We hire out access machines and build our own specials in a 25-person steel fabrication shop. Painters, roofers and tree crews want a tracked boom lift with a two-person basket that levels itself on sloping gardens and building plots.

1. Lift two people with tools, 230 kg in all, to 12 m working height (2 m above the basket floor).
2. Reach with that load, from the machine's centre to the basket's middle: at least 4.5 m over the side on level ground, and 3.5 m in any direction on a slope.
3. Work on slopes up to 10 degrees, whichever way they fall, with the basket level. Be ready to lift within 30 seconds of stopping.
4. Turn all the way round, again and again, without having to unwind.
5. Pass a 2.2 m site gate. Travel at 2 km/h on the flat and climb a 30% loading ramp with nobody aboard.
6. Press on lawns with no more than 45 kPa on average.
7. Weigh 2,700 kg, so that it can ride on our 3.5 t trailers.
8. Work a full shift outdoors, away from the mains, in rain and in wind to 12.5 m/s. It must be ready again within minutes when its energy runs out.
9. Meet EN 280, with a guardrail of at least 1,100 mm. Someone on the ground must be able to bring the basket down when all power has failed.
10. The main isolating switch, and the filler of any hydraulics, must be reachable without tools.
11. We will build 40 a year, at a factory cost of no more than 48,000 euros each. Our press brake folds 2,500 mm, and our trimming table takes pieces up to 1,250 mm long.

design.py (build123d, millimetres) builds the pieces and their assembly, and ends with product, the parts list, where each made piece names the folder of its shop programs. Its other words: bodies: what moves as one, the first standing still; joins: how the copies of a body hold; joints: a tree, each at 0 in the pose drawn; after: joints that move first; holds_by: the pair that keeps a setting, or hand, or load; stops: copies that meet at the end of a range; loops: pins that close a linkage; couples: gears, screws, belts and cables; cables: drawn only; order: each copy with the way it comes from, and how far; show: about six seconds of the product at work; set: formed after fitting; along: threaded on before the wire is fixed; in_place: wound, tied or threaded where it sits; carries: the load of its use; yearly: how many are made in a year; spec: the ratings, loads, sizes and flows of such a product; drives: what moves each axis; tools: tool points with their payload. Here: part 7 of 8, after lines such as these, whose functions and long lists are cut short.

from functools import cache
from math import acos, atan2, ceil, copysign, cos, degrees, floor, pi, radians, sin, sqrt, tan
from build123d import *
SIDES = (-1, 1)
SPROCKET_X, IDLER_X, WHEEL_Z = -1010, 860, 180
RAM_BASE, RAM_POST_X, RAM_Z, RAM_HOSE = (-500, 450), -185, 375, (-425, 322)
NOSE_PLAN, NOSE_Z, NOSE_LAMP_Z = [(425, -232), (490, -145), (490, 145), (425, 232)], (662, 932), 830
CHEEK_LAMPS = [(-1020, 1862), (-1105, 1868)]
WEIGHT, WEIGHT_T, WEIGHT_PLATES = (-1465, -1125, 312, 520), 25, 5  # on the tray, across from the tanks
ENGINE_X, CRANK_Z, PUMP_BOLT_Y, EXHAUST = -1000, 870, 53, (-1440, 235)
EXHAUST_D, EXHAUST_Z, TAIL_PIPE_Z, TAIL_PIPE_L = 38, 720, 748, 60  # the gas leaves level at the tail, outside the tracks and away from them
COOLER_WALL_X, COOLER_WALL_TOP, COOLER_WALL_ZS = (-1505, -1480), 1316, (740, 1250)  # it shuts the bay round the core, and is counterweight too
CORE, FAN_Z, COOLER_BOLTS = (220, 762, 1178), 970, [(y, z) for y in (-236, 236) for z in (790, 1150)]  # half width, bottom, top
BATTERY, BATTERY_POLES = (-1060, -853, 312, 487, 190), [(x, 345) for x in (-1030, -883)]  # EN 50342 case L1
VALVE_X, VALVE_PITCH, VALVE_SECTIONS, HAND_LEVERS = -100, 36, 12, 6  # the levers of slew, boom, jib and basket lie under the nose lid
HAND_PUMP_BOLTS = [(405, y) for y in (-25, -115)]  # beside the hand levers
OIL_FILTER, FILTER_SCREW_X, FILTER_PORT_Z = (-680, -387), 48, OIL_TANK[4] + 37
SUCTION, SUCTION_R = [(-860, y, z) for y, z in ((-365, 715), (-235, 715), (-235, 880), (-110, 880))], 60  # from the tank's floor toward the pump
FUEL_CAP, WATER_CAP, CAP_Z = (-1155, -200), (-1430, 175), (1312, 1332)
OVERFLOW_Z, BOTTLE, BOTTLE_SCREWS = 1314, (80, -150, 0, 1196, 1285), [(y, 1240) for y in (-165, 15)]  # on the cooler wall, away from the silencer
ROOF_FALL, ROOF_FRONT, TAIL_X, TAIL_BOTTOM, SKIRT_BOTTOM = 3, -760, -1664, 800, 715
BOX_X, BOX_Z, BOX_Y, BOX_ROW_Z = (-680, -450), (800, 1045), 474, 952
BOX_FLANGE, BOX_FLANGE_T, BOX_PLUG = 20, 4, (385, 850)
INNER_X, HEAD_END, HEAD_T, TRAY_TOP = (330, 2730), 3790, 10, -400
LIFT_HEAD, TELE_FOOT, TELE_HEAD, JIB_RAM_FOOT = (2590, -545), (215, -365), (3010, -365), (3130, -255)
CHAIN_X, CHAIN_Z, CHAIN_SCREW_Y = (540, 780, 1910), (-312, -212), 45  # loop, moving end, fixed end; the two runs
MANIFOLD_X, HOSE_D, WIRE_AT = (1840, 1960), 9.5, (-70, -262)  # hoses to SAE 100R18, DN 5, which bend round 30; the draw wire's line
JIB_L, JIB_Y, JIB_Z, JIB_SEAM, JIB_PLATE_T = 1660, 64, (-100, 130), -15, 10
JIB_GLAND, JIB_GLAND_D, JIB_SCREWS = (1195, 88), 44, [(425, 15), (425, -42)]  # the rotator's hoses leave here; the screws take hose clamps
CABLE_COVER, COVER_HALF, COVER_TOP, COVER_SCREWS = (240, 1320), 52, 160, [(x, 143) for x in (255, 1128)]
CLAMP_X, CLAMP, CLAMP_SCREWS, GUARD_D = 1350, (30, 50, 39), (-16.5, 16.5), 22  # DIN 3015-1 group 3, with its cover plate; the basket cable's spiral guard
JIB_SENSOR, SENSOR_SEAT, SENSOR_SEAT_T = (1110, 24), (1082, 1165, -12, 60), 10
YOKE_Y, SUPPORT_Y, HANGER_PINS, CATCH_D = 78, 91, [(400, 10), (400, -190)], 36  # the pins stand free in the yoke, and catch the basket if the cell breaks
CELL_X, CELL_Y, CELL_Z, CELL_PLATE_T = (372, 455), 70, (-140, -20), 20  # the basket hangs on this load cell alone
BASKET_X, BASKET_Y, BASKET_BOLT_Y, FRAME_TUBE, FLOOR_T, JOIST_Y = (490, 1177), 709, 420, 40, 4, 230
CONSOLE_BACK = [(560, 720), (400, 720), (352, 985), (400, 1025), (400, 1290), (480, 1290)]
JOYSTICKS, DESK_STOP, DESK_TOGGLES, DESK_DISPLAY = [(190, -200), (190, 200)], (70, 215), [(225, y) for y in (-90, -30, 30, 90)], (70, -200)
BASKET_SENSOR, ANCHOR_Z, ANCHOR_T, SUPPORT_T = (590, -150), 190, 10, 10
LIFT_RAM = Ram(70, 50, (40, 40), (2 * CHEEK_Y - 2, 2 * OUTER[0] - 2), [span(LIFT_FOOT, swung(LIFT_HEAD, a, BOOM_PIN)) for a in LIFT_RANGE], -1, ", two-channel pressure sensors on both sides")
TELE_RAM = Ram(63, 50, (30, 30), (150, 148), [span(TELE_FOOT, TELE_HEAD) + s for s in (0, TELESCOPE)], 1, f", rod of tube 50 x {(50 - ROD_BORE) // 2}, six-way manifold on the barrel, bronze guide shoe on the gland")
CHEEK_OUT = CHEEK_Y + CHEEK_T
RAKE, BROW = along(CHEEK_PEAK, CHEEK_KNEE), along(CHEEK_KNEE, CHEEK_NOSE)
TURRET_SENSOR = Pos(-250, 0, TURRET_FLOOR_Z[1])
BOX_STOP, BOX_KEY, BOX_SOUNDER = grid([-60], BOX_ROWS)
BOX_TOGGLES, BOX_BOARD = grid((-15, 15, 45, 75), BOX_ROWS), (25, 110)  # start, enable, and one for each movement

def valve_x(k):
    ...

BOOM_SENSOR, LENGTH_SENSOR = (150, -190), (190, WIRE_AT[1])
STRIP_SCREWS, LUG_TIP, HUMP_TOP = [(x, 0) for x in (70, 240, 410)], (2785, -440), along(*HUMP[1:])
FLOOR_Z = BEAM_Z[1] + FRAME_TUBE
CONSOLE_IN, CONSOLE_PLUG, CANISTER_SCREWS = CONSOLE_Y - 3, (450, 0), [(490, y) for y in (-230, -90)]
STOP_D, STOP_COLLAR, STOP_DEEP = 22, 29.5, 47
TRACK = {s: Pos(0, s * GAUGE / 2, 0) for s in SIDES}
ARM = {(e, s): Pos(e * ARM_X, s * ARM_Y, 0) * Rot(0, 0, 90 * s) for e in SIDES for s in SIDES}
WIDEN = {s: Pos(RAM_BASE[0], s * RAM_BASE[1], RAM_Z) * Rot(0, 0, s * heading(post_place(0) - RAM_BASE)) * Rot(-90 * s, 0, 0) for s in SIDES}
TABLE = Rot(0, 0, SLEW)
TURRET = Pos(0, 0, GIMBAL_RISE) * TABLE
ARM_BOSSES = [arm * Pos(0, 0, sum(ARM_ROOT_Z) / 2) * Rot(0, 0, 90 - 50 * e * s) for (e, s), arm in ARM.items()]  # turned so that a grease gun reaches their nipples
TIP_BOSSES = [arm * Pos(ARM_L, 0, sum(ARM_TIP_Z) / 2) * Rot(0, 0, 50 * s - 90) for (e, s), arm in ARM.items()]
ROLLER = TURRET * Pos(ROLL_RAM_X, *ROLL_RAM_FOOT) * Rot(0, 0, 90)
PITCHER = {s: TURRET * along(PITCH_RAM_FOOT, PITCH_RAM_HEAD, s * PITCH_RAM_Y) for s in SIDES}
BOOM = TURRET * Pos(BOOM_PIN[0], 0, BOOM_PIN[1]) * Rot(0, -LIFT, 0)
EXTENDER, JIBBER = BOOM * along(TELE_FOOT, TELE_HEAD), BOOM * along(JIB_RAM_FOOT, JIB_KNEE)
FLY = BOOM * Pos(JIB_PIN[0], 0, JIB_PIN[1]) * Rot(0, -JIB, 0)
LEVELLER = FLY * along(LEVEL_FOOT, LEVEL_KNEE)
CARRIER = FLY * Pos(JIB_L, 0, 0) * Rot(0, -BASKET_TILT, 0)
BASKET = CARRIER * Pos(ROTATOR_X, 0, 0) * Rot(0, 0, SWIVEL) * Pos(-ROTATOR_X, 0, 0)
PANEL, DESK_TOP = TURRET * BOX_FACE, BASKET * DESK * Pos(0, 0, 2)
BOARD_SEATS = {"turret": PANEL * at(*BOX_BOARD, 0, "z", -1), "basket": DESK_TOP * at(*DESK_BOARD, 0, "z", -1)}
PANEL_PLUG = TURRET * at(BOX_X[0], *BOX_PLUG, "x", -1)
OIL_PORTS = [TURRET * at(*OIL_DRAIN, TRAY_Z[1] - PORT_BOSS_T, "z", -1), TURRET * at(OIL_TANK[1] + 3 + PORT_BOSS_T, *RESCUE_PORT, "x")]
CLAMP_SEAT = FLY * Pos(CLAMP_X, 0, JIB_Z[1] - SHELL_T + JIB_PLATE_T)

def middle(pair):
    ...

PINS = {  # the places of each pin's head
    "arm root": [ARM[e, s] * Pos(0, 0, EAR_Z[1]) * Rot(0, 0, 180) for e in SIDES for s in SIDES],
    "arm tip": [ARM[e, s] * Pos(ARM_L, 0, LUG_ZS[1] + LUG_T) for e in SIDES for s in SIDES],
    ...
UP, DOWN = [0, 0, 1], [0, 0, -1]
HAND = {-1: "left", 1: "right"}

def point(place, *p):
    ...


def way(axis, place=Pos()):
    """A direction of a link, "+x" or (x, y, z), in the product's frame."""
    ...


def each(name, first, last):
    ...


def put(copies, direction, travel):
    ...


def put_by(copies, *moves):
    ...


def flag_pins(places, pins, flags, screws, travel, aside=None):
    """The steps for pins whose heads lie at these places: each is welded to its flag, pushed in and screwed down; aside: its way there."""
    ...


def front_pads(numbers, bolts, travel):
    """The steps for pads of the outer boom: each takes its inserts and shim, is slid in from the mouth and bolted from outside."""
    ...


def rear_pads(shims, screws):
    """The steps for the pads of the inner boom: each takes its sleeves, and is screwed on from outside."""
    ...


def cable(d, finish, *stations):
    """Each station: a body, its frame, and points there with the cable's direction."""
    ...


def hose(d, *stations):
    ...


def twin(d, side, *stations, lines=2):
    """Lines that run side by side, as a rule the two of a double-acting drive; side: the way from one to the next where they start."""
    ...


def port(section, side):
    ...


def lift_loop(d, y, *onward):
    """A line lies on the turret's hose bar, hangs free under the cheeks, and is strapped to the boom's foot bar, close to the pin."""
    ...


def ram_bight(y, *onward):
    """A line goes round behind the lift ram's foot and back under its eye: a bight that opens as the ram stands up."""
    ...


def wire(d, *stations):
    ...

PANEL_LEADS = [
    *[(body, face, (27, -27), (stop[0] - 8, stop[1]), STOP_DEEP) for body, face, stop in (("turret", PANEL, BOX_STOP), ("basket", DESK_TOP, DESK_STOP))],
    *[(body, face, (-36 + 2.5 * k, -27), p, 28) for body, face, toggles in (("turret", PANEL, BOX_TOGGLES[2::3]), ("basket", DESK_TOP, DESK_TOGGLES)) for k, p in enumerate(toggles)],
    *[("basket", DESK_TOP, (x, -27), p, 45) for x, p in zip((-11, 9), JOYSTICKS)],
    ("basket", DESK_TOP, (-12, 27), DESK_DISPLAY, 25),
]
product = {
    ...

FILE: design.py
    # From basket load, boom length and angles, slew angle, slope and track width the controller works out the reserve against tipping,
    # and stops each outward move while that still covers hand force, wind of 12.5 m/s and a tenth of the moving weight (EN 280).
    # With the tracks out, the basket's middle goes, over the side / over the idlers:
    #   230 kg: 5.3 / 4.6 m on the level, 5.0 / 4.1 m down a slope of 10 degrees;  120 kg: 6.5 / 6.1 m, and 6.5 / 5.4 m
    # The telescope runs right out with full load only from 55 degrees of lift; the ranges above don't show these joint limits
    "tools": [{"on": "Basket floor-1", "at": point(BASKET, middle(BASKET_X), 0, FLOOR_Z + FLOOR_T), "payload_kg": 230}],
    # Supply rails
    #   12 V main: 45 Ah battery and 40 A alternator, isolator, 80 A fuse; 25 mm2 to the starter, 10 mm2 to the controller
    #   12 V switched: the controller's 40 A contactor, held by the key switch and both stop buttons in series; it feeds every
    #     solenoid, so a stop opens the dump valve and lets all brakes and holding valves close
    #   5 V: made on each node board, 0.5 A, for its processor and the joysticks
    #   oil: tandem pump, 2 x 14 l/min at 210 bar, one half for each track and both for the telescope
    #   rescue, with no current: the hand pump draws from the tank and feeds the bank behind a check valve, so the open dump valve
    #     takes none of its oil; hand levers work slew, lift, telescope, jib, basket levelling and rotator, and that oil opens their holding valves
    # Drivers and inputs
    #   valve bank, 12 sections, two controller outputs of 3 A each, valve harness: left and right travel motor with its brake, left
    #     and right width ram, slew motor with its brake (all through the rotary union), roll ram, pitch rams, lift ram, telescope
    #     ram, and through the energy chain jib ram, level ram and rotator
    #   controller relays: starter, stop solenoid, 17 A fan, seven lamps of 1 A
    #   CAN, valve harness: turret inclinometer, slew encoder, the lift ram's pressure sensors, stroke sensors of the roll and pitch
    #     rams, and through the slip ring those of the width rams; boom cable: inclinometers of boom, jib and basket, length
    #     sensor, load cell, desk
    #   controller, panel cable: key switch (off, ground, basket), sounder for overload and tilt, eight toggles
    #   node boards: four toggles each, joysticks, display, and the second contact of each stop button
    # Hose fittings, and the clamps that hold hoses and cables every half metre, aren't drawn
    "cables": [
        # tank to pump, pump to valve bank, and back through cooler and filter
        hose(38, ("turret", TURRET, SUCTION[-1], "+y", (SUCTION[-1][0], -38, SUCTION[-1][2]), "+y")),
        hose(16, ("turret", TURRET, (-850, 0, 925), "+z", (-760, 0, 1010), "+x", (-330, 0, 1010), "+x", (valve_x(1), 0, 895), "-z")),
        hose(16, ("turret", TURRET, (-930, 20, 925), "+z", (-810, 30, 1050), "+x", (-330, 22, 1040), (1, 0, -0.1), (valve_x(2), 10, 895), "-z")),
        hose(19, ("turret", TURRET, port(0, -1), "+z", (-340, -40, 1030), "-x", (-660, -60, 1050), "-x", (-1100, -262, 945), "-x", (-1300, -258, 880), (-1, 0.1, -0.5), (COOLER_WALL_X[1] + 4, -195, 800), "-x")),
        hose(19, ("turret", TURRET, (COOLER_WALL_X[1] + 4, -195, 1140), "+x", (-1300, -268, 1130), "+x", (-1100, -268, 1130), "+x", (-771, -211, FILTER_PORT_Z), "+x", (OIL_FILTER[0], -298, FILTER_PORT_Z), (0.1, -1, 0), (OIL_FILTER[0], OIL_FILTER[1] + 36, FILTER_PORT_Z), "-y")),
        # the hand pump sucks from the tank's floor by a hose of its own, which stays under the lowest oil level all the way
        hose(12, ("turret", OIL_PORTS[1], (0, 0, 26), "+z"),
             ("turret", TURRET, (-405, -348, 769), "+z", (-412, -356, 840), "+z", (-412, -299, 897), "+y", (-412, -145, 897), "+y", (-360, -75, 860), (1, 0, -0.6), (-200, -140, 802), "+x", (240, -140, 802), "+x", (HAND_PUMP_BOLTS[0][0] - 25, -85, 812), "+x")),
        hose(8, ("turret", TURRET, (HAND_PUMP_BOLTS[0][0] - 25, -54, 830), "-x", (VALVE_X + VALVE_SECTIONS * VALVE_PITCH, -44, 830), "-x")),
        # the exhaust's flexible length, and the overflow from the pressure cap
        cable(EXHAUST_D, "stainless steel", ("turret", TURRET, (EXHAUST[0] - 32, EXHAUST[1], EXHAUST_Z), "-x", (TAIL_X - 12 + TAIL_PIPE_L, EXHAUST[1], TAIL_PIPE_Z), "-x")),
        hose(8, ("turret", TURRET, (WATER_CAP[0], WATER_CAP[1] - 36, OVERFLOW_Z), "-y", (-1436, 70, 1296), "-y", (COOLER_WALL_X[1] + BOTTLE[0] / 2, BOTTLE[1] + 60, BOTTLE[4] + 8), "-y")),
        # fuel and coolant
        *twin(8, "+x", ("turret", TURRET, (-1350, -312, 920), "+y", (-1350, -110, 920), "+y")),
        hose(22, ("turret", TURRET, (*FUEL_CAP, 1180), "-z", (FUEL_CAP[0], -312, 1025), "-y")),
        *[hose(25, ("turret", TURRET, (COOLER_WALL_X[1] + 4, y, z), "+x", end, (1, -copysign(0.8, y), 0))) for y, z, end in ((-130, 1150, (-1330, -80, 1140)), (150, 805, (-1330, 110, 830)))],
        # to the levelling rams
        *[line for s in SIDES for line in twin(10, "+z", ("turret", TURRET, (VALVE_X, s * 42, 880), "-x", (-320, s * 70, 890), (-1, s * 0.3, 0), (-400, s * 150, 900), (0, s, 0), (-400, s * 190, 900), (0, s, 0), (-400, s * 250, 830), "-z"),
                                               (f"{HAND[-s]} pitch ram", PITCHER[s], (170, 0, -37.5), "+z"))],
        *twin(10, "+y", ("turret", TURRET, (VALVE_X, 42, 845), "-x", (-290, 42, 845), "-x", (-365, 45, 775), "-z", (-290, 70, 715), "+x"), ("gimbal", TURRET, (90, -15, 724), "+x"), ("roll ram", ROLLER, (135, 34, 31), (0, -1, -0.2))),
        # the undercarriage's lines run in sleeves, each drawn as one hose: four lines in each that goes to the union
        *[hose(26, ("turret", TURRET, (VALVE_X, y, 850), "-x", (-295, y, 860), "-x", (-395, y, 760), "-z", (-295, y, 660), (1, 0, -0.2)), ("slew table", TABLE, (-175, y, 580), (1, 0, -2), (-42, y, 470), "+x")) for y in (-34, -7, 20)],
        # from the union: two lines to the slew motor, two and a sensor's lead to each width ram, two and a drain to each travel motor
        hose(17, ("chassis", Pos(), (0, 38, 248), "+y", (-120, 125, 235), "-x", (-360, 136, 222), (-1, 0.1, 0.1), (-436, 132, 300), (-0.1, 0.1, 1), (-428, 182, 366), (0.3, 1, 0.3), (-362, 241, 358), (1, 0.1, -0.3), (-305, 235, 345), "+x")),
        *[hose(17, ("chassis", Pos(), (-27, s * 27, 248), (-1, s, 0), (-150, s * 95, 232), "-x", (-362, s * 108, 222), (-1, 0, 0.1), (-440, s * 108, 300), (-0.2, s * 0.1, 1), (-480, s * 190, 372), (-0.3, s, -0.1), (RAM_HOSE[0], s * 395, RAM_HOSE[1]), (0, s, 0)),
               (f"{HAND[s]} ram", WIDEN[s], (125, s * 108, -45), (0.8, 0, 0.3), (205, s * 37.5, 0), (0, -s, 0))) for s in SIDES],
        *[hose(26, ("chassis", Pos(), (-35, s * 14, 249), "-x", (-560, s * 50, 238), "-x", (-712, s * 230, 245), (0, s, 0)), (f"{HAND[s]} front arm", ARM[-1, s], (150, s * 102, 240), (1, 0, -0.2)),
               (f"{HAND[s]} track", TRACK[s], (-745, -s * 240, 185), (0, s, 0), (-850, -s * 132, 180), "-x", (SPROCKET_X + 52, -s * 130, 180), "-x")) for s in SIDES],
        # to the lift ram: from the clamp ahead of its bight each line is 350 long, and needs 265 at most
        *[hose(12, ("turret", TURRET, port(7, s), "+z", (105, s * 26, 958), (-1, 0, 0.2)), *ram_bight(s * 10, (LIFT_RAM.necks[0] + 10, s * 10, -55), "+x")) for s in SIDES],
        # into the boom, to the telescope ram and to the manifold that feeds the energy chain; from bar to bar each line is 840 long;
        # it spans 725 to 765 over the whole lift, and needs 790 with its bends. With the boom right down the loop leans on the cradle
        *[hose(14, ("turret", TURRET, port(8, s), "+z", (135, s * 42, 962), "-x", (-60, s * 42, 985), (-1, 0, 0.2), (-330, s * 40, 1110), (-1, 0, 0.6), (-520, s * 30, 1272), (-1, 0, 1)),
               *lift_loop(14, s * 20, (TELE_FOOT[0] + 65, s * 10, TELE_FOOT[1] + TELE_RAM.r + 28), "-z")) for s in SIDES],
        *[hose(HOSE_D, ("turret", TURRET, port(10 + n, s), "+z", (170, s * (67 + 11 * n), 960), "-x", (-60, s * (67 + 11 * n), 985), (-1, 0, 0.2), (-330, s * (62 + 11 * n), 1110), (-1, 0, 0.6), (-520, s * (52 + 11 * n), 1272), (-1, 0, 1)),
               *lift_loop(HOSE_D, s * (45 + 11 * n), (275, s * (45 + 7 * n), 11 * n - 272), (1, 0, -1.1), (420, s * 57, TELE_FOOT[1] + 10.5 * n), "+x", (MANIFOLD_X[0], s * 57, TELE_FOOT[1] + 10.5 * n), "+x")) for s in SIDES for n in (-1, 0, 1)],
        # on from the bought chain's moving end to jib ram, level ram and rotator; they pass outside the jib's pin, so that the folded jib asks the most of them
        *[hose(HOSE_D, ("inner boom", BOOM, (CHAIN_X[1], s * 10, CHAIN_Z[1]), "+x", (1000, s * 47, CHAIN_Z[1]), "+x", (3385, s * 47, CHAIN_Z[1]), "+x", (3470, s * 60, -285), "-z"), ("jib ram", JIBBER, (260, s * 45, -85), (-1, -s * 0.2, 0), (112, s * 10, -55), "-x")) for s in SIDES],
        *[hose(HOSE_D, ("inner boom", BOOM, (CHAIN_X[1], s * (20 + n), CHAIN_Z[1]), "+x", (1000, s * (58 + n), CHAIN_Z[1]), "+x", (3385, s * (58 + n), CHAIN_Z[1]), "+x", (3880, s * (34 + n), -60), (1, 0, 0.4)),
               ("jib", FLY, (-70, s * (34 + n), 75), (1, 0, 0.9), (100, s * (34 + n), 108), (1, 0, -0.1), (700, s * (34 + n), 100), "+x"), *end) for s in SIDES for n, end in (
            (0, [("jib", FLY, (860, s * 14, 100), "+x"), ("level ram", LEVELLER, (74, s * 10, 71.5), "-z")]),
            (11, [("jib", FLY, (1050, 36 + s * 4, 106 + s * 4), (1, 0, -0.1), (1160, 38, JIB_GLAND[1] + s * 5), "+x", (JIB_GLAND[0] + 1, JIB_Y, JIB_GLAND[1] + s * 5), (0.35, 1, 0), (1270, 112, 30 + s * 7), (1, 0, -1), (1540, 112, s * 6 - 135), "+x"),
                  ("carrier", CARRIER, (70, 112, s * 6 - 110), "+x", (172, 62, s * 6 - 100), (0.7, -1, 0))]))],
        cable(1, "steel", ("boom", BOOM, (LENGTH_SENSOR[0] + 45, *WIRE_AT), "+x"), ("inner boom", BOOM, (INNER_X[0] + 12, *WIRE_AT), "+x")),  # the draw wire
        # battery, engine and controller
        wire(10, ("turret", TURRET, (*BATTERY_POLES[0], 862), "+z", (-990, 300, 925), (0.3, -1, 0.1), (-950, -60, 975), "-y", (-1010, -190, 880), "-x", (-1120, -165, 860), "-x")),
        wire(10, ("turret", TURRET, (*BATTERY_POLES[1], 862), "+z", (-880, 295, 912), "-y", (-925, 125, 890), (-1, -0.3, 0), (ENGINE_X, 110, 890), "-x")),
        *[wire(7, ("turret", TURRET, (x, y + 9, 854), "+y", (x, 405, 900), "+z", (end, 420, 990), "+z", (end, 372, 1034), "-y")) for (x, y), end in zip(BATTERY_POLES, (-948, -930))],
        wire(8, ("turret", TURRET, (-912, 372, 1034), "+y", (-918, 419, 983), "-z", (-912, 310, 945), "-y", (-940, 110, 1020), (-1, -0.5, 0.3), (-1060, 60, 1050), "-x")),
        wire(6, ("turret", TURRET, (-1350, -160, 1010), "-x", (-1415, -125, 995), (-0.5, 1, -0.3), (-1436, -55, FAN_Z), "+y")),
        wire(12, ("turret", TURRET, (-848, 372, 1034), "+y", (-820, 430, 985), (0.2, 0, -1), (-812, 400, 905), (0, -0.3, -1), (BOX_X[0] - 75, *BOX_PLUG), "+x")),
        wire(12, ("turret", TURRET, (-890, 372, 1034), "+y", (-888, 432, 978), (0.2, 0, -1), (-859, 312, 930), (0.1, -1, 0.1), (-700, 90, 965), "+x", (-400, 100, 960), "+x", (-135, 108, 930), (1, 0, -0.2), (valve_x(0), 105, 871), "-z")),
        wire(5, ("turret", TURRET, (valve_x(0), 115, 855), "+y", (-130, 145, 830), "-x", (-225, 90, 798), (-1, -1, 0), (TURRET_SENSOR.position.X, 34, 798), "-y")),
        wire(5, ("turret", TURRET, (valve_x(1), -100, 871), "+z", (-60, -80, 1005), (-0.4, 0.6, 1)),
             *ram_bight(-22, (LIFT_RAM.necks[0] + 10, -34, -55), "+x", (LIFT_RAM.necks[0] + 40, -22, -55), (0.6, 1, 0))),
        wire(5, ("turret", TURRET, (VALVE_X, -50, 815), "-x", (-310, -50, 815), "-x", (-352, -50, 775), "-z", (-280, -50, 700), "+x"), ("slew table", TABLE, (-110, -25, 580), (1, 0, -0.6), (-26, -10, 525), "+x")),
        *[wire(5, ("turret", TURRET, (valve_x(1), s * 115, 855), (0, s, 0), (-90, s * 152, 870), "-x", (-345, s * 120, 898), "-x", (-386, s * 160, 900), (0, s, 0), (-386, s * 190, 900), (0, s, 0), (-385, s * 235, 830), "-z"),
               (f"{HAND[-s]} pitch ram", PITCHER[s], (135, 0, -37.5), "+z")) for s in SIDES],
        wire(5, ("turret", TURRET, (VALVE_X, 48, 815), "-x", (-310, 40, 815), "-x", (-352, 32, 775), "-z", (-280, -40, 735), (1, -0.5, 0)), ("gimbal", TURRET, (90, -55, 720), "+x"), ("roll ram", ROLLER, (95, 34, 31), (0, -1, -0.2))),

        *[wire(5, ("turret", TURRET, (valve_x(10), s * 100, 871), "+z", (320, s * 125, 895), "+x", (380, s * 138, 850), (1, s * 0.2, -0.6), (420, s * 148, NOSE_LAMP_Z - 2), (1, s * 0.2, 0), (443, s * 172, NOSE_LAMP_Z), (0.2, s, 0))) for s in SIDES],
        *[wire(5, ("turret", TURRET, (valve_x(2), s * 100, 871), "+z", (-330, s * 150, 1060), (-1, 0, 0.7), (-560, s * 150, 1330), (-1, 0, 1), (x + 70, s * 145, 1700), (-0.5, 0, 1), (x, s * 128, z - 30), "+z", (x, s * (CHEEK_OUT - 22), z), (0, s, 0))) for s in SIDES for x, z in CHEEK_LAMPS],
        # boom cable; the sensors' leads branch off it at moulded T pieces, which aren't drawn
        wire(8, ("turret", TURRET, (-868, 372, 1034), "+y", (-850, 443, 988), (0.5, 0, -1), (-817, 314, 950), (-0.1, -1, 0), (-740, 100, 1085), (1, -0.3, 0), (-620, 85, 1105), (1, 0, 0.2), (-545, 80, 1240), (-0.1, 0, 1)),
             *lift_loop(8, 67, (250, 64, -215), (1, 0, -1.2), (430, 57, -344), "+x", (MANIFOLD_X[0], 57, -344), "+x")),
        wire(5, ("boom", BOOM, (168, 70, -126), (-0.2, 0.1, -1), (50, 85, -215), (-0.5, 0.5, -1), (100, 130, -262), "+x", (BOOM_SENSOR[0], 130, BOOM_SENSOR[1] - 34), "+z")),
        wire(5, ("boom", BOOM, (168, 70, -126), (1, -0.5, 0), (215, 0, -130), "-y", (LENGTH_SENSOR[0], -82, LENGTH_SENSOR[1] + 28), "-z")),
        wire(8, ("inner boom", BOOM, (CHAIN_X[1], 0, CHAIN_Z[1]), "+x", (1000, 0, -202), "+x", (3385, 0, -202), "+x", (3880, 0, -50), (1, 0, 0.4)), ("jib", FLY, (-75, 0, 90), (1, 0, 0.9), (CABLE_COVER[0] - 120, 0, 144), "+x", (CABLE_COVER[1] - 60, 0, 144), "+x"),
             ("jib", CLAMP_SEAT, (-CLAMP[0] / 2, 0, 18), "+x")),
        wire(5, ("jib", FLY, (CABLE_COVER[0] - 120, 4, 144), (1, 0.2, -0.3), (300, 22, 118), "+x", (1000, 53, 116), "+x", (1166, 49, JIB_GLAND[1]), "+x", (JIB_GLAND[0] - 8, JIB_Y + 2, JIB_GLAND[1]), (0.2, 1, 0), (1192, 92, 58), "-z",
                 (JIB_SENSOR[0] + 34, JIB_Y + SENSOR_SEAT_T + 13, JIB_SENSOR[1]), "-x")),
        # in a spiral guard, with a free bight: 1.35 m long, for the 1.15 m that it spans with the jib right up
        wire(GUARD_D, ("jib", CLAMP_SEAT, (-CLAMP[0] / 2, 0, 18), "+x", (CLAMP[0] / 2, 0, 18), "+x"), ("jib", FLY, (1490, -35, 190), (1, -0.6, 0.5)),
             ("basket", BASKET, (290, -220, 105), (0.6, -1, 0), (410, -420, 270), "+z", (440, -240, 470), (0, 1, 0.4), (*CONSOLE_PLUG, CONSOLE_BACK[0][1] - 75), "+z")),
        wire(5, ("basket", BASKET, (CONSOLE_PLUG[0], 12, 650), (0, 0.3, -1), (462, 35, 300), "-z", (CELL_X[1] - 14, 30, CELL_Z[1] + 16), "-z")),
        wire(5, ("basket", BASKET, (CONSOLE_PLUG[0] + 12, 0, 650), (0.2, -0.3, -1), (468, -110, 200), "-z", (465, -130, -110), "-z", (515, -96, -165), "+y", (580, -20, -150), (1, 0.3, 0.2), (684, 0, -140), "+x")),
        wire(5, ("basket", BASKET, (CONSOLE_PLUG[0] - 12, 0, 650), (0, 0.3, -1), (474, 125, 200), "-z", (462, 135, -120), "-z", (545, 114, -209), (1, -0.1, -0.3), (BASKET_SENSOR[0], SUPPORT_Y + SUPPORT_T + 13, BASKET_SENSOR[1] - 34), "+z")),
        # behind the two panels: what goes straight to the plugs, two cores of the stop chain from each button among it; then the leads of the node boards
        wire(5, ("basket", DESK_TOP, (DESK_STOP[0] + 8, DESK_STOP[1], -STOP_DEEP), "-z"), ("basket", BASKET, (*CONSOLE_PLUG, CONSOLE_BACK[0][1] + 14), "-z")),
        wire(6, ("basket", BASKET, (*CONSOLE_PLUG, CONSOLE_BACK[0][1] + 14), "+z"), ("basket", BOARD_SEATS["basket"], (-32, 27, 22), "-z")),
        *[wire(3, ("turret", PANEL, (*p, -deep), "-z"), ("turret", PANEL_PLUG, (0, 0, -14), "+z"))
          for p, deep in (((BOX_STOP[0] + 8, BOX_STOP[1]), STOP_DEEP), (BOX_KEY, 45), (BOX_SOUNDER, 45), *((p, 28) for p in BOX_TOGGLES[::3] + BOX_TOGGLES[1::3]))],
        wire(6, ("turret", PANEL_PLUG, (0, 0, -14), "-z"), ("turret", BOARD_SEATS["turret"], (-32, 27, 22), "-z")),
        *[wire(2, (body, BOARD_SEATS[body], (x, y, 22), "+z"), (body, face, (*p, -deep), "+z")) for body, face, (x, y), p, deep in PANEL_LEADS],
    ],
    "order": [
        {"group": "centre frame", "steps": [
            {"put": ["Belly plate-1"]},
            put(["Hull rib-1", "Hull rib-2"], UP, 5),
            put(["Hull side-1", "Hull side-2"], UP, 5),
            put(["Hull end-1", "Hull end-2"], UP, 5),
            put(["Deck-1"], UP, 5),
            put(each("Hull ear", 1, 4), UP, 5),
            put(each("Ram lug", 1, 4), UP, 5),
            put(["Tow eye-1", "Tow eye-2"], UP, 60),
        ]},
        {"put": ["@centre frame"]},
        put(["Dowel-1", "Dowel-2"], UP, 25),
        put(["Slew housing-1", "Slew ring-1"], UP, 130),
        put(each("Bolt M16x50", 1, 12), DOWN, 60),
        put(["Union body-1", "Union spindle-1"], UP, 260),
        put(each("Bolt M8x40", 1, 4), DOWN, 60),
        put(["Belly pan-1"], DOWN, 35),
        put(each("Bolt M8x16", 1, 6), DOWN, 75),
        put(["Hatch cover-1", "Hatch cover-2"], UP, 135),
        put(each("Button screw M8x12", 1, 6), UP, 15),
        {"group": "left front arm", "steps": [
            {"group": "left front arm weldment", "steps": [
                {"put": ["Arm web-1"]},
                put(["Arm web-2"], UP, 5),
                put(["Arm top-1"], [0.0, -0.6364, 0.7714], 5),
                put(["Arm sole-1"], [0.0, 0.5054, -0.8629], 5),
                put(["Arm cap-1"], way("+y"), 60),
                put(["Arm cap-2"], UP, 5),
                put(["Arm cap-3"], DOWN, 5),
                put(["Arm cap-4"], way("-y"), 60),
                put(["Arm boss-1"], UP, 185),
                put(["Short boss-1"], UP, 120),
            ]},
            {"put": ["@left front arm weldment"]},
            put(["Grease nipple-1"], way("+y", ARM_BOSSES[0]), 10),
            put(["Grease nipple-2"], way("+y", TIP_BOSSES[0]), 10),
            put(["Bush 40x40-1", "Bush 40x40-3"], DOWN, 45),
            put(["Bush 40x40-2", "Bush 40x40-4"], UP, 45),
        ]},
        put(["@left front arm"], way("-y"), 50),
        {"group": "right front arm", "steps": [
            {"group": "right front arm weldment", "steps": [
                {"put": ["Arm web-3"]},
                put(["Arm web-4"], UP, 5),
                put(["Arm top-2"], [0.0, 0.6364, 0.7714], 5),
                put(["Arm sole-2"], [0.0, -0.5054, -0.8629], 5),
                put(["Arm cap-5"], way("-y"), 60),
                put(["Arm cap-6"], UP, 5),
                put(["Arm cap-7"], DOWN, 5),
                put(["Arm cap-8"], way("+y"), 60),
                put(["Arm boss-2"], UP, 185),
                put(["Short boss-2"], UP, 120),
            ]},
            {"put": ["@right front arm weldment"]},
            put(["Grease nipple-3"], way("+y", ARM_BOSSES[1]), 10),
            put(["Grease nipple-4"], way("+y", TIP_BOSSES[1]), 10),
            put(["Bush 40x40-5", "Bush 40x40-7"], DOWN, 45),
            put(["Bush 40x40-6", "Bush 40x40-8"], UP, 45),
        ]},
        put(["@right front arm"], way("+y"), 50),
        {"group": "left rear arm", "steps": [
            {"group": "left rear arm weldment", "steps": [
                {"put": ["Arm web-5"]},
                put(["Arm web-6"], UP, 5),
                put(["Arm top-3"], [0.0, -0.6364, 0.7714], 5),
                put(["Arm sole-3"], [0.0, 0.5054, -0.8629], 5),
                put(["Arm cap-9"], way("+y"), 60),
                put(["Arm cap-10"], UP, 5),
                put(["Arm cap-11"], DOWN, 5),
                put(["Arm cap-12"], way("-y"), 60),
                put(["Arm boss-3"], UP, 185),
                put(["Short boss-3"], UP, 120),
            ]},
            {"put": ["@left rear arm weldment"]},
            put(["Grease nipple-5"], way("+y", ARM_BOSSES[2]), 10),
            put(["Grease nipple-6"], way("+y", TIP_BOSSES[2]), 10),
            put(["Bush 40x40-9", "Bush 40x40-11"], DOWN, 45),
            put(["Bush 40x40-10", "Bush 40x40-12"], UP, 45),
        ]},
        put(["@left rear arm"], way("-y"), 50),
        {"group": "right rear arm", "steps": [
            {"group": "right rear arm weldment", "steps": [
                {"put": ["Arm web-7"]},
                put(["Arm web-8"], UP, 5),
                put(["Arm top-4"], [0.0, 0.6364, 0.7714], 5),
                put(["Arm sole-4"], [0.0, -0.5054, -0.8629], 5),
                put(["Arm cap-13"], way("-y"), 60),
                put(["Arm cap-14"], UP, 5),
                put(["Arm cap-15"], DOWN, 5),
                put(["Arm cap-16"], way("+y"), 60),
                put(["Arm boss-4"], UP, 185),
                put(["Short boss-4"], UP, 120),
            ]},
            {"put": ["@right rear arm weldment"]},
            put(["Grease nipple-7"], way("+y", ARM_BOSSES[3]), 10),
            put(["Grease nipple-8"], way("+y", TIP_BOSSES[3]), 10),
            put(["Bush 40x40-13", "Bush 40x40-15"], DOWN, 45),
            put(["Bush 40x40-14", "Bush 40x40-16"], UP, 45),
        ]},
        put(["@right rear arm"], way("+y"), 50),
        put(["Thrust washer-1", "Thrust washer-2"], way("-x"), 90),
        put(["Thrust washer-3", "Thrust washer-4"], way("+x"), 90),
        *flag_pins(PINS["arm root"], each("Arm root pin", 1, 4), each("Pin flag 40", 1, 4), each("Bolt M8x16", 7, 10), 235),
        {"group": "left track unit", "steps": [
            {"group": "left track weldment", "steps": [
                {"put": ["Left track frame-1"]},
                put(["Right track frame-1"], UP, 5),
                put(["Thrust plate-1"], DOWN, 195),
                put(["Track bulkhead-1"], way("-x"), 40),
                put(["Lug bulkhead-1", "Track bulkhead-3"], DOWN, 195),
                put(["Track saddle-1"], DOWN, 195),
                put(["Idler rail-1", "Idler rail-3"], DOWN, 85),
                put(["Idler rail-2", "Idler rail-4"], way("+x"), 180),
                put(["Motor plate-1"], way("-x"), 20),
                put(each("Guard post", 1, 3), way("+y"), 5),
                put(["Belt skid-1"], UP, 5),
                put(["Arm lug-1", "Arm lug-2", "Arm lug-5", "Arm lug-6"], UP, 5),
                put(["Post lug-1", "Post lug-2"], UP, 5),
                put(["Ram post-1"], UP, 245),
            ]},
            {"put": ["@left track weldment"]},
            put(["Post stud-1"], UP, 75),
            put(["Tensioner-1", "Idler-1"], way("+x"), 525),
            put(["Bolt M12x25-1", "Bolt M12x25-2"], UP, 30),
            put([*each("Roller shaft", 1, 7), *each("Roller", 1, 7)], DOWN, 90),
            put(["Bolt M12x25-5", "Bolt M12x25-7", "Bolt M12x25-9", "Bolt M12x25-11", "Bolt M12x25-13", "Bolt M12x25-15", "Bolt M12x25-17"], way("-y"), 30),
            put(["Bolt M12x25-6", "Bolt M12x25-8", "Bolt M12x25-10", "Bolt M12x25-12", "Bolt M12x25-14", "Bolt M12x25-16", "Bolt M12x25-18"], way("+y"), 30),
            {"group": "left drive", "steps": [
                {"put": ["Travel motor-1", "Travel hub-1"]},
                put(["Sprocket-1"], way("-y"), 110),
                put(each("Cap screw M10x40", 1, 8), way("-y"), 130),
            ]},
            put(["@left drive"], way("-y"), 120),
            put(each("Bolt M12x40", 1, 6), way("+y"), 120),
            put(["Motor guard-1"], UP, 5),
            put(each("Button screw M8x20", 1, 3), way("+y"), 25),
            put(["Widening ram barrel-1", "Widening ram rod-1"], UP, 60),
            put(["Circlip 40-1"], UP, 30),
        ]},
        put(["@left track unit"], way("-y"), 65),
        {"group": "right track unit", "steps": [
            {"group": "right track weldment", "steps": [
                {"put": ["Left track frame-2"]},
                put(["Right track frame-2"], UP, 5),
                put(["Thrust plate-2"], DOWN, 195),
                put(["Track bulkhead-2"], way("-x"), 40),
                put(["Lug bulkhead-2", "Track bulkhead-4"], DOWN, 195),
                put(["Track saddle-2"], DOWN, 195),
                put(["Idler rail-5", "Idler rail-7"], DOWN, 85),
                put(["Idler rail-6", "Idler rail-8"], way("+x"), 180),
                put(["Motor plate-2"], way("-x"), 20),
                put(each("Guard post", 4, 6), way("-y"), 5),
                put(["Belt skid-2"], UP, 5),
                put(["Arm lug-3", "Arm lug-4", "Arm lug-7", "Arm lug-8"], UP, 5),
                put(["Post lug-3", "Post lug-4"], UP, 5),
                put(["Ram post-2"], UP, 245),
            ]},
            {"put": ["@right track weldment"]},
            put(["Post stud-2"], UP, 75),
            put(["Tensioner-2", "Idler-2"], way("+x"), 525),
            put(["Bolt M12x25-3", "Bolt M12x25-4"], UP, 30),
            put([*each("Roller shaft", 8, 14), *each("Roller", 8, 14)], DOWN, 90),
            put(["Bolt M12x25-19", "Bolt M12x25-21", "Bolt M12x25-23", "Bolt M12x25-25", "Bolt M12x25-27", "Bolt M12x25-29", "Bolt M12x25-31"], way("-y"), 30),
            put(["Bolt M12x25-20", "Bolt M12x25-22", "Bolt M12x25-24", "Bolt M12x25-26", "Bolt M12x25-28", "Bolt M12x25-30", "Bolt M12x25-32"], way("+y"), 30),
            {"group": "right drive", "steps": [
                {"put": ["Travel motor-2", "Travel hub-2"]},
                put(["Sprocket-2"], way("+y"), 110),
                put(each("Cap screw M10x40", 9, 16), way("+y"), 130),
            ]},
            put(["@right drive"], way("+y"), 120),
            put(each("Bolt M12x40", 7, 12), way("-y"), 120),
            put(["Motor guard-2"], UP, 5),
            put(each("Button screw M8x20", 4, 6), way("-y"), 25),
            put(["Widening ram barrel-2", "Widening ram rod-2"], UP, 60),
            put(["Circlip 40-2"], UP, 30),
        ]},
        put(["@right track unit"], way("+y"), 65),
        put(["Thrust washer-5", "Thrust washer-7"], way("+y"), 85),
        put(["Thrust washer-6", "Thrust washer-8"], way("-y"), 85),
        *flag_pins(PINS["arm tip"], each("Arm tip pin", 1, 4), each("Pin flag 40", 5, 8), each("Bolt M8x16", 11, 14), 160),
        *flag_pins(PINS["ram"], ["Clevis pin-1", "Clevis pin-2"], ["Pin flag 30-1", "Pin flag 30-2"], ["Bolt M8x16-15", "Bolt M8x16-16"], 150),
        {"put": ["Rubber track-1", "Rubber track-2"], "in_place": "wound"},
        {"group": "table", "steps": [
            {"group": "table weldment", "steps": [
                {"put": ["Slew table-1"]},
                put(["Spine web-1", "Spine web-2"], UP, 5),
                put(each("Spine plate", 1, 4), UP, 5),
                put(["Short boss-5"], way("-x", TURRET), 115),
                put(["Short boss-6"], way("+x", TURRET), 115),
                put(["Roll mast-1", "Roll mast-2"], UP, 135),
                put(["Spine sole-1"], DOWN, 5),
                put(["Union fork-1"], UP, 140),
            ]},
            {"put": ["@table weldment"]},
            put(["Dowel-3", "Dowel-4"], DOWN, 25),
            put(["Grease nipple-9", "Grease nipple-10"], UP, 25),
            put(["Bush 40x40-17"], way("-x", TURRET), 45),
            put_by(["Bush 40x40-18"], (way("+x", TURRET), 44), (UP, 5)),
            put_by(["Bush 40x40-19"], (way("-x", TURRET), 44), (UP, 5)),
            put(["Bush 40x40-20"], way("+x", TURRET), 45),
        ]},
        put(["@table"], UP, 150),
        put(each("Cap screw M16x45", 1, 12), UP, 50),
        {"group": "gimbal frame", "steps": [
            {"put": ["Gimbal side-1"]},
            put(["Gimbal side-2"], UP, 5),
            put(["Gimbal end-1", "Gimbal end-2"], UP, 5),
            put(["Pitch lug-1", "Pitch lug-2"], UP, 90),
            put(each("Pitch ram lug", 1, 4), UP, 5),
            put(["Roll ear-1", "Roll ear-2"], UP, 85),
            put(["Roll packer-1", "Roll packer-2"], UP, 230),
            put(["Roll bridge-1", "Roll bridge-2"], UP, 230),
            put(each("Guard tab", 1, 4), UP, 5),
        ]},
        put(["@gimbal frame"], UP, 5),
        *flag_pins(PINS["gimbal"], ["Gimbal pin-1", "Gimbal pin-2"], ["Pin flag 40-9", "Pin flag 40-10"], ["Bolt M8x16-25", "Bolt M8x16-26"], 155),
        put(["Roll ram barrel-1", "Roll ram rod-1"], UP, 85),
        *flag_pins(PINS["roll foot"], ["Roll pin-1"], ["Pin flag 30-3"], ["Bolt M8x16-27"], 75, (UP, 120)),
        *flag_pins(PINS["roll head"], ["Bridge pin-1"], ["Pin flag 30-4"], ["Bolt M8x16-28"], 155, (UP, 120)),
        put(["Pitch ram barrel-1", "Pitch ram barrel-2", "Pitch ram rod-1", "Pitch ram rod-2"], [0.0035, 0.0398, 0.9992], 60),
        *flag_pins(PINS["pitch foot"], ["Clevis pin-3", "Clevis pin-4"], ["Pin flag 30-5", "Pin flag 30-6"], ["Bolt M8x16-29", "Bolt M8x16-30"], 70, (way("-x", TURRET), 120)),
        {"group": "turret unit", "steps": [
            {"group": "turret weldment", "steps": [
                {"put": ["Engine tray-1"]},
                put(["Back web-1"], UP, 5),
                put(["Turret floor-1"], UP, 5),
                put(["Cheek-1", "Cheek-2"], UP, 90),
                put(["Front web-1"], UP, 5),
                put(["Hose bar-1"], way("-x", TURRET), 70),
                put(["Cheek ring-1", "Cheek ring-2"], UP, 5),
                put(["Head board-1"], way("+z", BOOM), 140),
                put(["Cheek flange-1", "Cheek flange-2"], way("+z", TURRET * RAKE), 5),
                put(each("Cheek gusset", 1, 4), way("+x", TURRET * RAKE), 5),
                put(["Pitch boss-1"], way("-y", TURRET), 385),
                put(["Ram gusset-1", "Ram gusset-2"], way("-y", TURRET), 60),
                put(["Ram gusset-3", "Ram gusset-4"], way("+y", TURRET), 60),
                put(["Ram cheek-1", "Ram cheek-4"], UP, 5),
                put(["Ram cheek-2"], way("+y", TURRET), 10),
                put(["Ram cheek-3"], DOWN, 555),
                put(["Eye seat-1", "Eye seat-2"], way("+z", TURRET * BROW), 5),
                put(["Side shelf-1"], way("-x", TURRET), 5),
                put(["Side shelf-2"], way("+x", TURRET), 5),
                put(["Nose-1"], way("+x", TURRET), 70),
                put(["Lamp seat-1", "Lamp seat-2"], UP, 120),
                put(["Bumper-1"], UP, 1365),
                put(["Bumper-2"], UP, 1345),
                put(["Bay front-1", "Bay front-2"], DOWN, 5),
                put(["Bay wall-1", "Bay wall-2"], UP, 45),
                put(["Hood bar-1"], [0.0853, 0.9748, 0.206], 700),
                put(["Hood bar-2", "Hood bar-3"], [0.087, 0.994, 0.066], 5),
                put(["Tail strip-1"], way("-x", TURRET), 30),
                put(["Tail pipe-1"], way("-x", TURRET), 90),
                put(each("Roof tab", 1, 4), UP, 40),
                put(["Upper vent post-1", "Upper vent post-2", "Lower vent post-1", "Lower vent post-2"], way("-y", TURRET), 5),
                put(["Upper vent post-3", "Upper vent post-4", "Lower vent post-3", "Lower vent post-4"], way("+y", TURRET), 5),
                put(["Door keeper-1", "Door keeper-2"], UP, 5),
            ]},
            {"put": ["@turret weldment"]},
            put(["Grease nipple-11"], way("+x", TURRET), 10),
            put(["Bush 40x40-21"], way("-y", TURRET), 50),
            put(["Bush 40x40-22"], way("+y", TURRET), 50),
            put(["Hinge leaf-1", "Hinge leaf-2", "Hinge flap-1", "Hinge flap-2"], way("+x", TURRET), 90),
            put_by(each("Button screw M8x10", 1, 4), (way("-y", TURRET), 100), (way("+x", TURRET), 700)),
            put_by(each("Button screw M8x10", 5, 8), (way("+y", TURRET), 100), (way("+x", TURRET), 700)),
            *[put_by([plate], (UP, 45), (way("+y", TURRET), 300)) for plate in each("Counterweight", 1, WEIGHT_PLATES)],
            put(["Bolt M16x140-1", "Bolt M16x140-2"], UP, 150),
            put_by(["Grommet-1"], (way("-y", TURRET), 21), (DOWN, 295)),
            put_by(["Grommet-2"], (way("+y", TURRET), 21), (DOWN, 295)),
            put(["Wall grommet-1"], way("-y", TURRET), 20),
        ]},
        put(["@turret unit"], UP, 530),
        *flag_pins(PINS["pitch"], ["Pitch pin-1"], ["Pin flag 40-11"], ["Bolt M8x16-31"], 430),
        put(["Gimbal guard-1"], way("-y", TURRET), 15),
        put(["Gimbal guard-2"], way("+y", TURRET), 15),
        put(each("Bolt M8x16", 17, 20), way("-y", TURRET), 30),
        put(each("Bolt M8x16", 21, 24), way("+y", TURRET), 30),
        *flag_pins(PINS["pitch head"], ["Clevis pin-5", "Clevis pin-6"], ["Pin flag 30-7", "Pin flag 30-8"], ["Bolt M8x16-32", "Bolt M8x16-33"], 85),
        {"group": "power pack", "steps": [
            {"put": ["Engine-1"]},
            put(["Pump-1"], way("+x", TURRET), 35),
            put(["Cap screw M10x30-1", "Cap screw M10x30-2"], way("+x", TURRET), 215),
        ]},
        put_by(["@power pack"], (way("-x", FLY), 613), (way("-x", TURRET), 515)),
        put(each("Cap screw M10x25", 1, 4), UP, 625),
        {"group": "cooling pack", "steps": [
            {"put": ["Cooler wall-1"]},
            put(["Cooler-1"], way("+x", TURRET), 90),
            put(each("Cap screw M10x25", 5, 8), way("+x", TURRET), 30),
            put(["Overflow bottle-1"], way("+x", TURRET), 90),
            put(["Cap screw M6x16-15", "Cap screw M6x16-16"], way("+x", TURRET), 90),
        ]},
        put(["@cooling pack"], UP, 700),
        put(["Wall shim-1", "Wall shim-2"], UP, 660),
        put(["Cap screw M10x25-9", "Cap screw M10x25-10"], way("-y", TURRET), 30),
        put(["Cap screw M10x25-11", "Cap screw M10x25-12"], way("+y", TURRET), 30),
        put_by(["Fuel tank-1"], (way("-x", FLY), 55), (way("-y", TURRET), 225)),
        put(["Cap screw M10x25-13"], UP, 395),
        put_by(["Cap screw M10x25-14"], (UP, 106), (way("-y", TURRET), 105)),
        put(["Filler neck-1"], way("+z", BOOM), 105),
        put(["Cap screw M6x14-1", "Cap screw M6x14-2"], way("-y", TURRET), 20),
        {"group": "oil reservoir", "steps": [
            {"group": "tank weldment", "steps": [
                {"put": ["Oil tank floor-1"]},
                put(["Oil baffle-1"], UP, 10),
                put(["Oil tank lid-1"], UP, 240),
                put(["Oil tank side-1"], way("-y", TURRET), 10),
                put(["Oil port side-1"], way("+y", TURRET), 10),
                put(["Suction pipe-1"], way("+y", TURRET), 60),
                put(["Filter seat-1", "Cover seat-1"], UP, 5),
                put(["Gauge pad-1"], way("-y", TURRET), 10),
                put(["Port boss-1"], DOWN, 10),
                put(["Port boss-2"], way("+x", TURRET), 40),
            ]},
            {"put": ["@tank weldment"]},
            put(["Drain plug-1"], DOWN, 20),
            put(["Suction union-1"], way("+x", TURRET), 40),
            put(["Level gauge-1"], way("-y", TURRET), 10),
            put(["Gauge bolt-1", "Gauge bolt-2"], way("-y", TURRET), 30),
            put(["Tank gasket-1"], UP, 10),
            put(["Tank cover-1"], UP, 10),
            put(each("Cap screw M6x16", 9, 14), UP, 25),
        ]},
        put_by(["@oil reservoir"], (UP, 170), (way("-y", TURRET), 420)),
        put(["Cap screw M10x20-1", "Cap screw M10x20-2"], UP, 485),
        put(["Return filter-1"], UP, 395),
        put(["Bolt M8x16-34", "Bolt M8x16-35"], UP, 70),
        put(["Battery-1"], UP, 700),
        put(["Cap screw M10x25-15", "Cap screw M10x25-16"], UP, 165),
        put_by(["Valve bank-1"], (UP, 2), (way("-x", TURRET), 340), (UP, 900)),
        put(each("Cap screw M10x20", 3, 6), UP, 125),
        put(["Hand pump-1"], UP, 5),
        put(["Bolt M8x16-36", "Bolt M8x16-37"], UP, 185),
        put(["Controller-1"], UP, 5),
        put(["Cap screw M6x12-1", "Cap screw M6x12-2"], way("+y", TURRET), 85),
        put(["Inclinometer-1"], UP, 5),
        put(["Cap screw M6x14-3", "Cap screw M6x14-4"], UP, 35),
        {"group": "ground controls", "steps": [
            {"group": "box weldment", "steps": [
                {"put": ["Control box-1"]},
                put(["Box end-1", "Box end-2"], way("-y", TURRET), 175),
                put(["Box flange-1"], way("-y", TURRET), 10),
            ]},
            {"put": ["@box weldment"]},
            put(each("Board post", 1, 4), way("+y", TURRET), 20),
            put(["Stop body-1", "Stop head-1"], way("+y", TURRET), 20),
            put(["Stop nut-1"], way("-y", TURRET), 175),
            put(["Stop contacts-1"], way("-y", TURRET), 165),
            put(["Key switch-1", "Sounder-1"], way("+y", TURRET), 50),
            put(["Barrel nut-1", "Barrel nut-2"], way("-y", TURRET), 175),
            put(each("Toggle", 1, 12), way("-y", TURRET), 205),
            put(each("Toggle nut", 1, 12), way("+y", TURRET), 35),
            put(["Node board-1"], way("-y", TURRET), 165),
            put(each("Cap screw M3x6", 1, 4), way("-y", TURRET), 170),
            put(["Console plug-1"], way("-x", TURRET), 20),
            put_by(["Panel nut-1"], (way("+x", TURRET), 15), (way("-y", TURRET), 110)),
            put(["Box gasket-1"], way("-y", TURRET), 10),
        ]},
        put(["@ground controls"], way("+y", TURRET), 200),
        put(each("Cap screw M6x12", 3, 8), way("+y", TURRET), 180),
        put(["Work lamp-1", "Lamp lens-1"], [-0.6661, -0.7459, 0.0], 30),
        put(["Work lamp-2", "Lamp lens-2"], [0.5264, -0.8502, 0.0], 30),
        put(["Work lamp-3", "Work lamp-4", "Lamp lens-3", "Lamp lens-4"], way("-y", TURRET), 85),
        put(["Work lamp-5", "Work lamp-6", "Lamp lens-5", "Lamp lens-6"], way("+y", TURRET), 85),
        put_by(["Lock nut M8-1"], (way("+y", TURRET), 13), (UP, 5)),
        put_by(["Lock nut M8-2"], (way("+y", TURRET), 13), (way("+x", TURRET), 5)),
        put_by(["Lock nut M8-3"], (way("-y", TURRET), 13), (UP, 5)),
        put_by(["Lock nut M8-4"], (way("-y", TURRET), 13), (way("+x", TURRET), 5)),
        {"group": "hose cradle", "steps": [
            {"put": ["Cradle arm-1"]},
            put(["Cradle arm-2"], UP, 5),
            put(["Cradle bar-1", "Cradle bar-2"], DOWN, 5),
        ]},
        put(["@hose cradle"], way("-x", TURRET), 570),
        put(["Bolt M10x20-1"], way("-y", TURRET), 70),
        put(["Bolt M10x20-2"], way("+y", TURRET), 70),
        {"group": "boom unit", "steps": [
            {"group": "outer boom", "steps": [
                {"group": "outer weldment", "steps": [
                    # each half is butted, and the seam dressed flush inside, while it is still open
                    {"group": "left half shell", "steps": [{"put": ["Boom shell-1"]}, put(["Left mouth shell-1"], way("+x", BOOM), 5)]},
                    {"put": ["@left half shell"]},
                    {"group": "right half shell", "steps": [{"put": ["Boom shell-2"]}, put(["Right mouth shell-1"], way("+x", BOOM), 5)]},
                    put(["@right half shell"], way("-y", TURRET), 5),
                    put(["Mouth rib-1", "Mouth rib-2"], way("+z", BOOM), 5),
                    put(["Mouth cap-1"], way("+y", TURRET), 5),
                    put(["Mouth saddle-1"], way("-z", BOOM), 75),
                    put(each("Mouth collar", 1, 3), way("-z", BOOM), 75),
                    put(["Lift lug-1", "Lift lug-2"], way("+z", BOOM), 5),
                    put(["Lug bridge-1"], way("-z", BOOM), 130),
                    put(["Foot plate-1", "Foot plate-2"], way("+z", BOOM), 5),
                    put(["Foot ring-1", "Foot ring-2"], way("+z", BOOM), 5),
                    put(["Foot bar-1"], way("-x", BOOM), 70),
                    put(["Foot boss-1"], way("-y", TURRET), 270),
                ]},
                {"put": ["@outer weldment"]},
                put(["Bush 40x40-23"], way("-y", TURRET), 45),
                put(["Bush 40x40-24"], way("+y", TURRET), 45),
                put(["Grease nipple-12"], way("-z", BOOM), 10),
                put(["Mouth strip-1"], way("-y", TURRET), 10),
                put(["Mouth strip-2"], way("+y", TURRET), 10),
                put(each("Button screw M6x10", 1, 3), way("-y", TURRET), 15),
                put(each("Button screw M6x10", 4, 6), way("+y", TURRET), 15),
                put(["Brow strip-1"], way("+z", BOOM), 10),
                put(each("Button screw M6x10", 7, 10), way("+z", BOOM), 15),
                *front_pads((3, 4), each("Bolt M6x20", 5, 8), 560),
            ]},
            {"put": ["@outer boom"]},
            {"group": "inner boom", "steps": [
                {"group": "inner weldment", "steps": [
                    # each half takes its rail while it is still open
                    {"group": "left inner half", "steps": [{"put": ["Left inner shell-1"]}, put(["Guide rail-2"], way("-y", TURRET), 90)]},
                    {"put": ["@left inner half"]},
                    {"group": "right inner half", "steps": [{"put": ["Right inner shell-1"]}, put(["Guide rail-1"], way("+y", TURRET), 90)]},
                    put(["@right inner half"], way("-y", TURRET), 5),
                    put(["Pad backer-1"], way("-x", BOOM), 145),
                    put(["Head tray-1"], way("-z", BOOM), 30),
                    put(["Sole strip-1"], way("-x", BOOM), 2675),
                    put(["Head side-1", "Head side-2"], way("+y", TURRET), 5),
                    put(["Head top-1"], way("+z", BOOM), 5),
                    put(["Hose keeper-1"], way("+z", BOOM), 35),
                    put(["Head nose-1"], way("-y", TURRET), 5),
                    put(["Head nose-2"], way("+y", TURRET), 5),
                    put(["Wire lug-1"], way("-x", BOOM), 30),
                ]},
                {"put": ["@inner weldment"]},
                put_by(["Rocker stud-1"], (way("+y", TURRET), 70), (way("+x", BOOM), 170)),
                put_by(["Rocker stud-2"], (way("-y", TURRET), 70), (way("+x", BOOM), 170)),
                put(each("Button screw M8x10", 9, 16), way("-y", TURRET), 15),
                put(each("Button screw M8x10", 17, 24), way("+y", TURRET), 15),
                *rear_pads(each("Pad shim", 9, 16), [*each("Cap screw M6x16", 1, 8), *each("Cap screw M6x10", 1, 8)]),
                put(["Chain end-1"], way("+x", BOOM), 2250),
                put(["Button screw M6x16-1", "Button screw M6x16-2"], way("+z", BOOM), 20),
                {"group": "telescope drive", "steps": [
                    {"put": ["Telescope ram barrel-1", "Telescope ram rod-1"]},
                    put(["Energy chain-1"], way("+z", BOOM), 5),
                    put(["Cap screw M6x35-1", "Cap screw M6x35-2"], way("+z", BOOM), 115),
                ]},
                put(["@telescope drive"], way("-x", BOOM), 2715),
                put(["Jib ram barrel-1", "Jib ram rod-1"], way("+z", FLY), 925),
                *flag_pins(PINS["head"], ["Head pin-1", "Head pin-2"], ["Pin flag 30-9", "Pin flag 30-10"], ["Bolt M8x16-38", "Bolt M8x16-39"], 175),
                put(["Set screw-1"], way("-z", BOOM), 115),
                put(["Head cover-1"], way("+z", BOOM * HUMP_TOP), 10),
                put(each("Button screw M6x12", 1, 4), way("+z", BOOM * HUMP_TOP), 20),
            ]},
            put(["@inner boom"], way("+x", BOOM), 3615),
            *flag_pins(PINS["telescope"], ["Telescope pin-1"], ["Pin flag 30-11"], ["Bolt M8x16-40"], 240),
            put(["Set screw-2"], way("-x", BOOM), 20),
            *front_pads((1, 2), each("Bolt M6x20", 1, 4), 500),
            *front_pads((5, 6, 7, 8), each("Bolt M6x16", 1, 8), 1050),
            put(["Lifting eye-1", "Lifting eye-2"], [-0.0265, -0.3035, 0.9525], 5),
            put(each("Bolt M12x25", 33, 35), way("-y", TURRET), 30),
            put(each("Bolt M12x25", 36, 38), way("+y", TURRET), 30),
            put(["Inclinometer-2"], way("-z", BOOM), 5),
            put(["Cap screw M6x14-5", "Cap screw M6x14-6"], way("+y", TURRET), 35),
            put(["Length sensor-1"], way("-x", BOOM), 160),
            put(["Cap screw M6x20-1", "Cap screw M6x20-2"], way("-y", TURRET), 60),
        ]},
        put(["@boom unit"], UP, 5),
        *flag_pins(PINS["boom"], ["Turret pin-1"], ["Pin flag 40-12"], ["Bolt M8x16-41"], 355),
        put_by(["Lift ram barrel-1", "Lift ram rod-1"], (way("-x", BOOM), 60), (way("-z", BOOM), 110), (way("+x", BOOM), 250), (way("+z", BOOM), 60), (way("+x", BOOM), 2100)),
        *flag_pins(PINS["lift foot"], ["Turret pin-2"], ["Pin flag 40-13"], ["Bolt M8x16-42"], 485),
        *flag_pins(PINS["lift head"], ["Lift pin-1"], ["Pin flag 40-14"], ["Bolt M8x16-43"], 240),
        {"group": "jib unit", "steps": [
            {"group": "jib weldment", "steps": [
                {"put": ["Jib belly-1"]},
                put(["Left jib back-1"], way("+z", FLY), 20),
                put(["Right jib back-1"], way("+z", FLY), 20),
                put(["Jib ring-1", "Jib ring-2"], way("-z", FLY), 5),
                put(["Head packer-1", "Head packer-2", "Foot packer-1", "Foot packer-2"], way("-z", FLY), 90),
                put(["Jib head plate-1", "Jib head plate-2"], way("+z", FLY), 5),
                put(["Jib foot plate-1", "Jib foot plate-2"], way("+z", FLY), 5),
                put(["Jib strap-1"], way("-z", FLY), 10),
                put(["Jib tie-1"], way("+z", FLY), 40),
                put(["Sensor seat-1"], way("+y", TURRET), 10),
                put(each("Cover block", 1, 4), way("+z", FLY), 5),
                put(["Jib boss-1"], way("-y", TURRET), 155),
                put(["Coupler boss-1"], way("-y", TURRET), 215),
            ]},
            {"put": ["@jib weldment"]},
            put(["Bush 40x40-25"], way("-y", TURRET), 45),
            put(["Bush 40x40-26"], way("+y", TURRET), 45),
            put(["Bush 30x30-1"], way("-y", TURRET), 35),
            put(["Bush 30x30-2"], way("+y", TURRET), 35),
            put(["Grease nipple-13"], way("-z", FLY), 10),
            put(["Jib grommet-1"], way("+y", TURRET), 20),
            put(["Cable cover-1"], way("+z", FLY), 35),
            put(["Cable clamp-1"], way("+z", FLY), 30),
            put(["Cap screw M6x45-1", "Cap screw M6x45-2"], way("+z", FLY), 50),
            put(["Button screw M6x12-5", "Button screw M6x12-6", "Button screw M8x10-25", "Button screw M8x10-26"], way("-y", TURRET), 35),
            put(["Button screw M6x12-7", "Button screw M6x12-8", "Button screw M8x10-27", "Button screw M8x10-28"], way("+y", TURRET), 35),
            {"group": "carrier unit", "steps": [
                {"group": "carrier weldment", "steps": [
                    {"put": ["Carrier flange-1"]},
                    put(["Carrier side-1", "Carrier side-2"], UP, 5),
                    put(["Carrier boss-1"], way("+y", TURRET), 120),
                ]},
                {"put": ["@carrier weldment"]},
                put(["Bush 40x40-27"], way("-y", TURRET), 45),
                put(["Bush 40x40-28"], way("+y", TURRET), 45),
                put(["Grease nipple-14"], DOWN, 10),
                put(["Rotator body-1", "Rotator shaft-1"], UP, 5),
                put(each("Cap screw M12x35", 1, 4), way("-x", TURRET), 40),
                {"group": "coupler", "steps": [
                    {"group": "coupler weldment", "steps": [
                        {"put": ["Crank boss-1"]},
                        put(["Level coupler-1"], way("-y", TURRET), 25),
                        put(["Level coupler-2"], way("+y", TURRET), 25),
                    ]},
                    {"put": ["@coupler weldment"]},
                    put(["Bush 25x25-1"], way("-y", TURRET), 30),
                    put(["Bush 25x25-2"], way("+y", TURRET), 30),
                    put(["Bush 25x10-1"], way("-y", TURRET), 15),
                    put(["Bush 25x10-2"], way("+y", TURRET), 15),
                ]},
                put(["@coupler"], [-0.0821, -0.9389, 0.3341], 5),
                *flag_pins(PINS["crank"], ["Crank pin-1"], ["Pin flag 25-1"], ["Bolt M8x16-44"], 105),
                put(["Level ram barrel-1", "Level ram rod-1"], way("+z", BOOM), 55),
                {"group": "rocker", "steps": [
                    {"group": "rocker weldment", "steps": [
                        {"put": ["Rocker boss-1"]},
                        put(["Level rocker-1"], way("-y", TURRET), 40),
                        put(["Level rocker-2"], way("+y", TURRET), 40),
                    ]},
                    {"put": ["@rocker weldment"]},
                    put(["Bush 25x25-3"], way("-y", TURRET), 30),
                    put(["Bush 25x25-4"], way("+y", TURRET), 30),
                ]},
                put(["@rocker"], [0.0308, 0.3521, -0.9355], 55),
                *flag_pins(PINS["knee"], ["Knee pin-1"], ["Pin flag 25-2"], ["Bolt M8x16-45"], 100),
            ]},
            put(["@carrier unit"], way("-z", BOOM), 695),
            *flag_pins(PINS["level ram"], ["Level ram pin-1"], ["Pin flag 25-3"], ["Bolt M8x16-46"], 145),
            put(["Inclinometer-3"], way("+y", TURRET), 10),
            put(["Cap screw M6x14-7", "Cap screw M6x14-8"], way("+y", TURRET), 35),
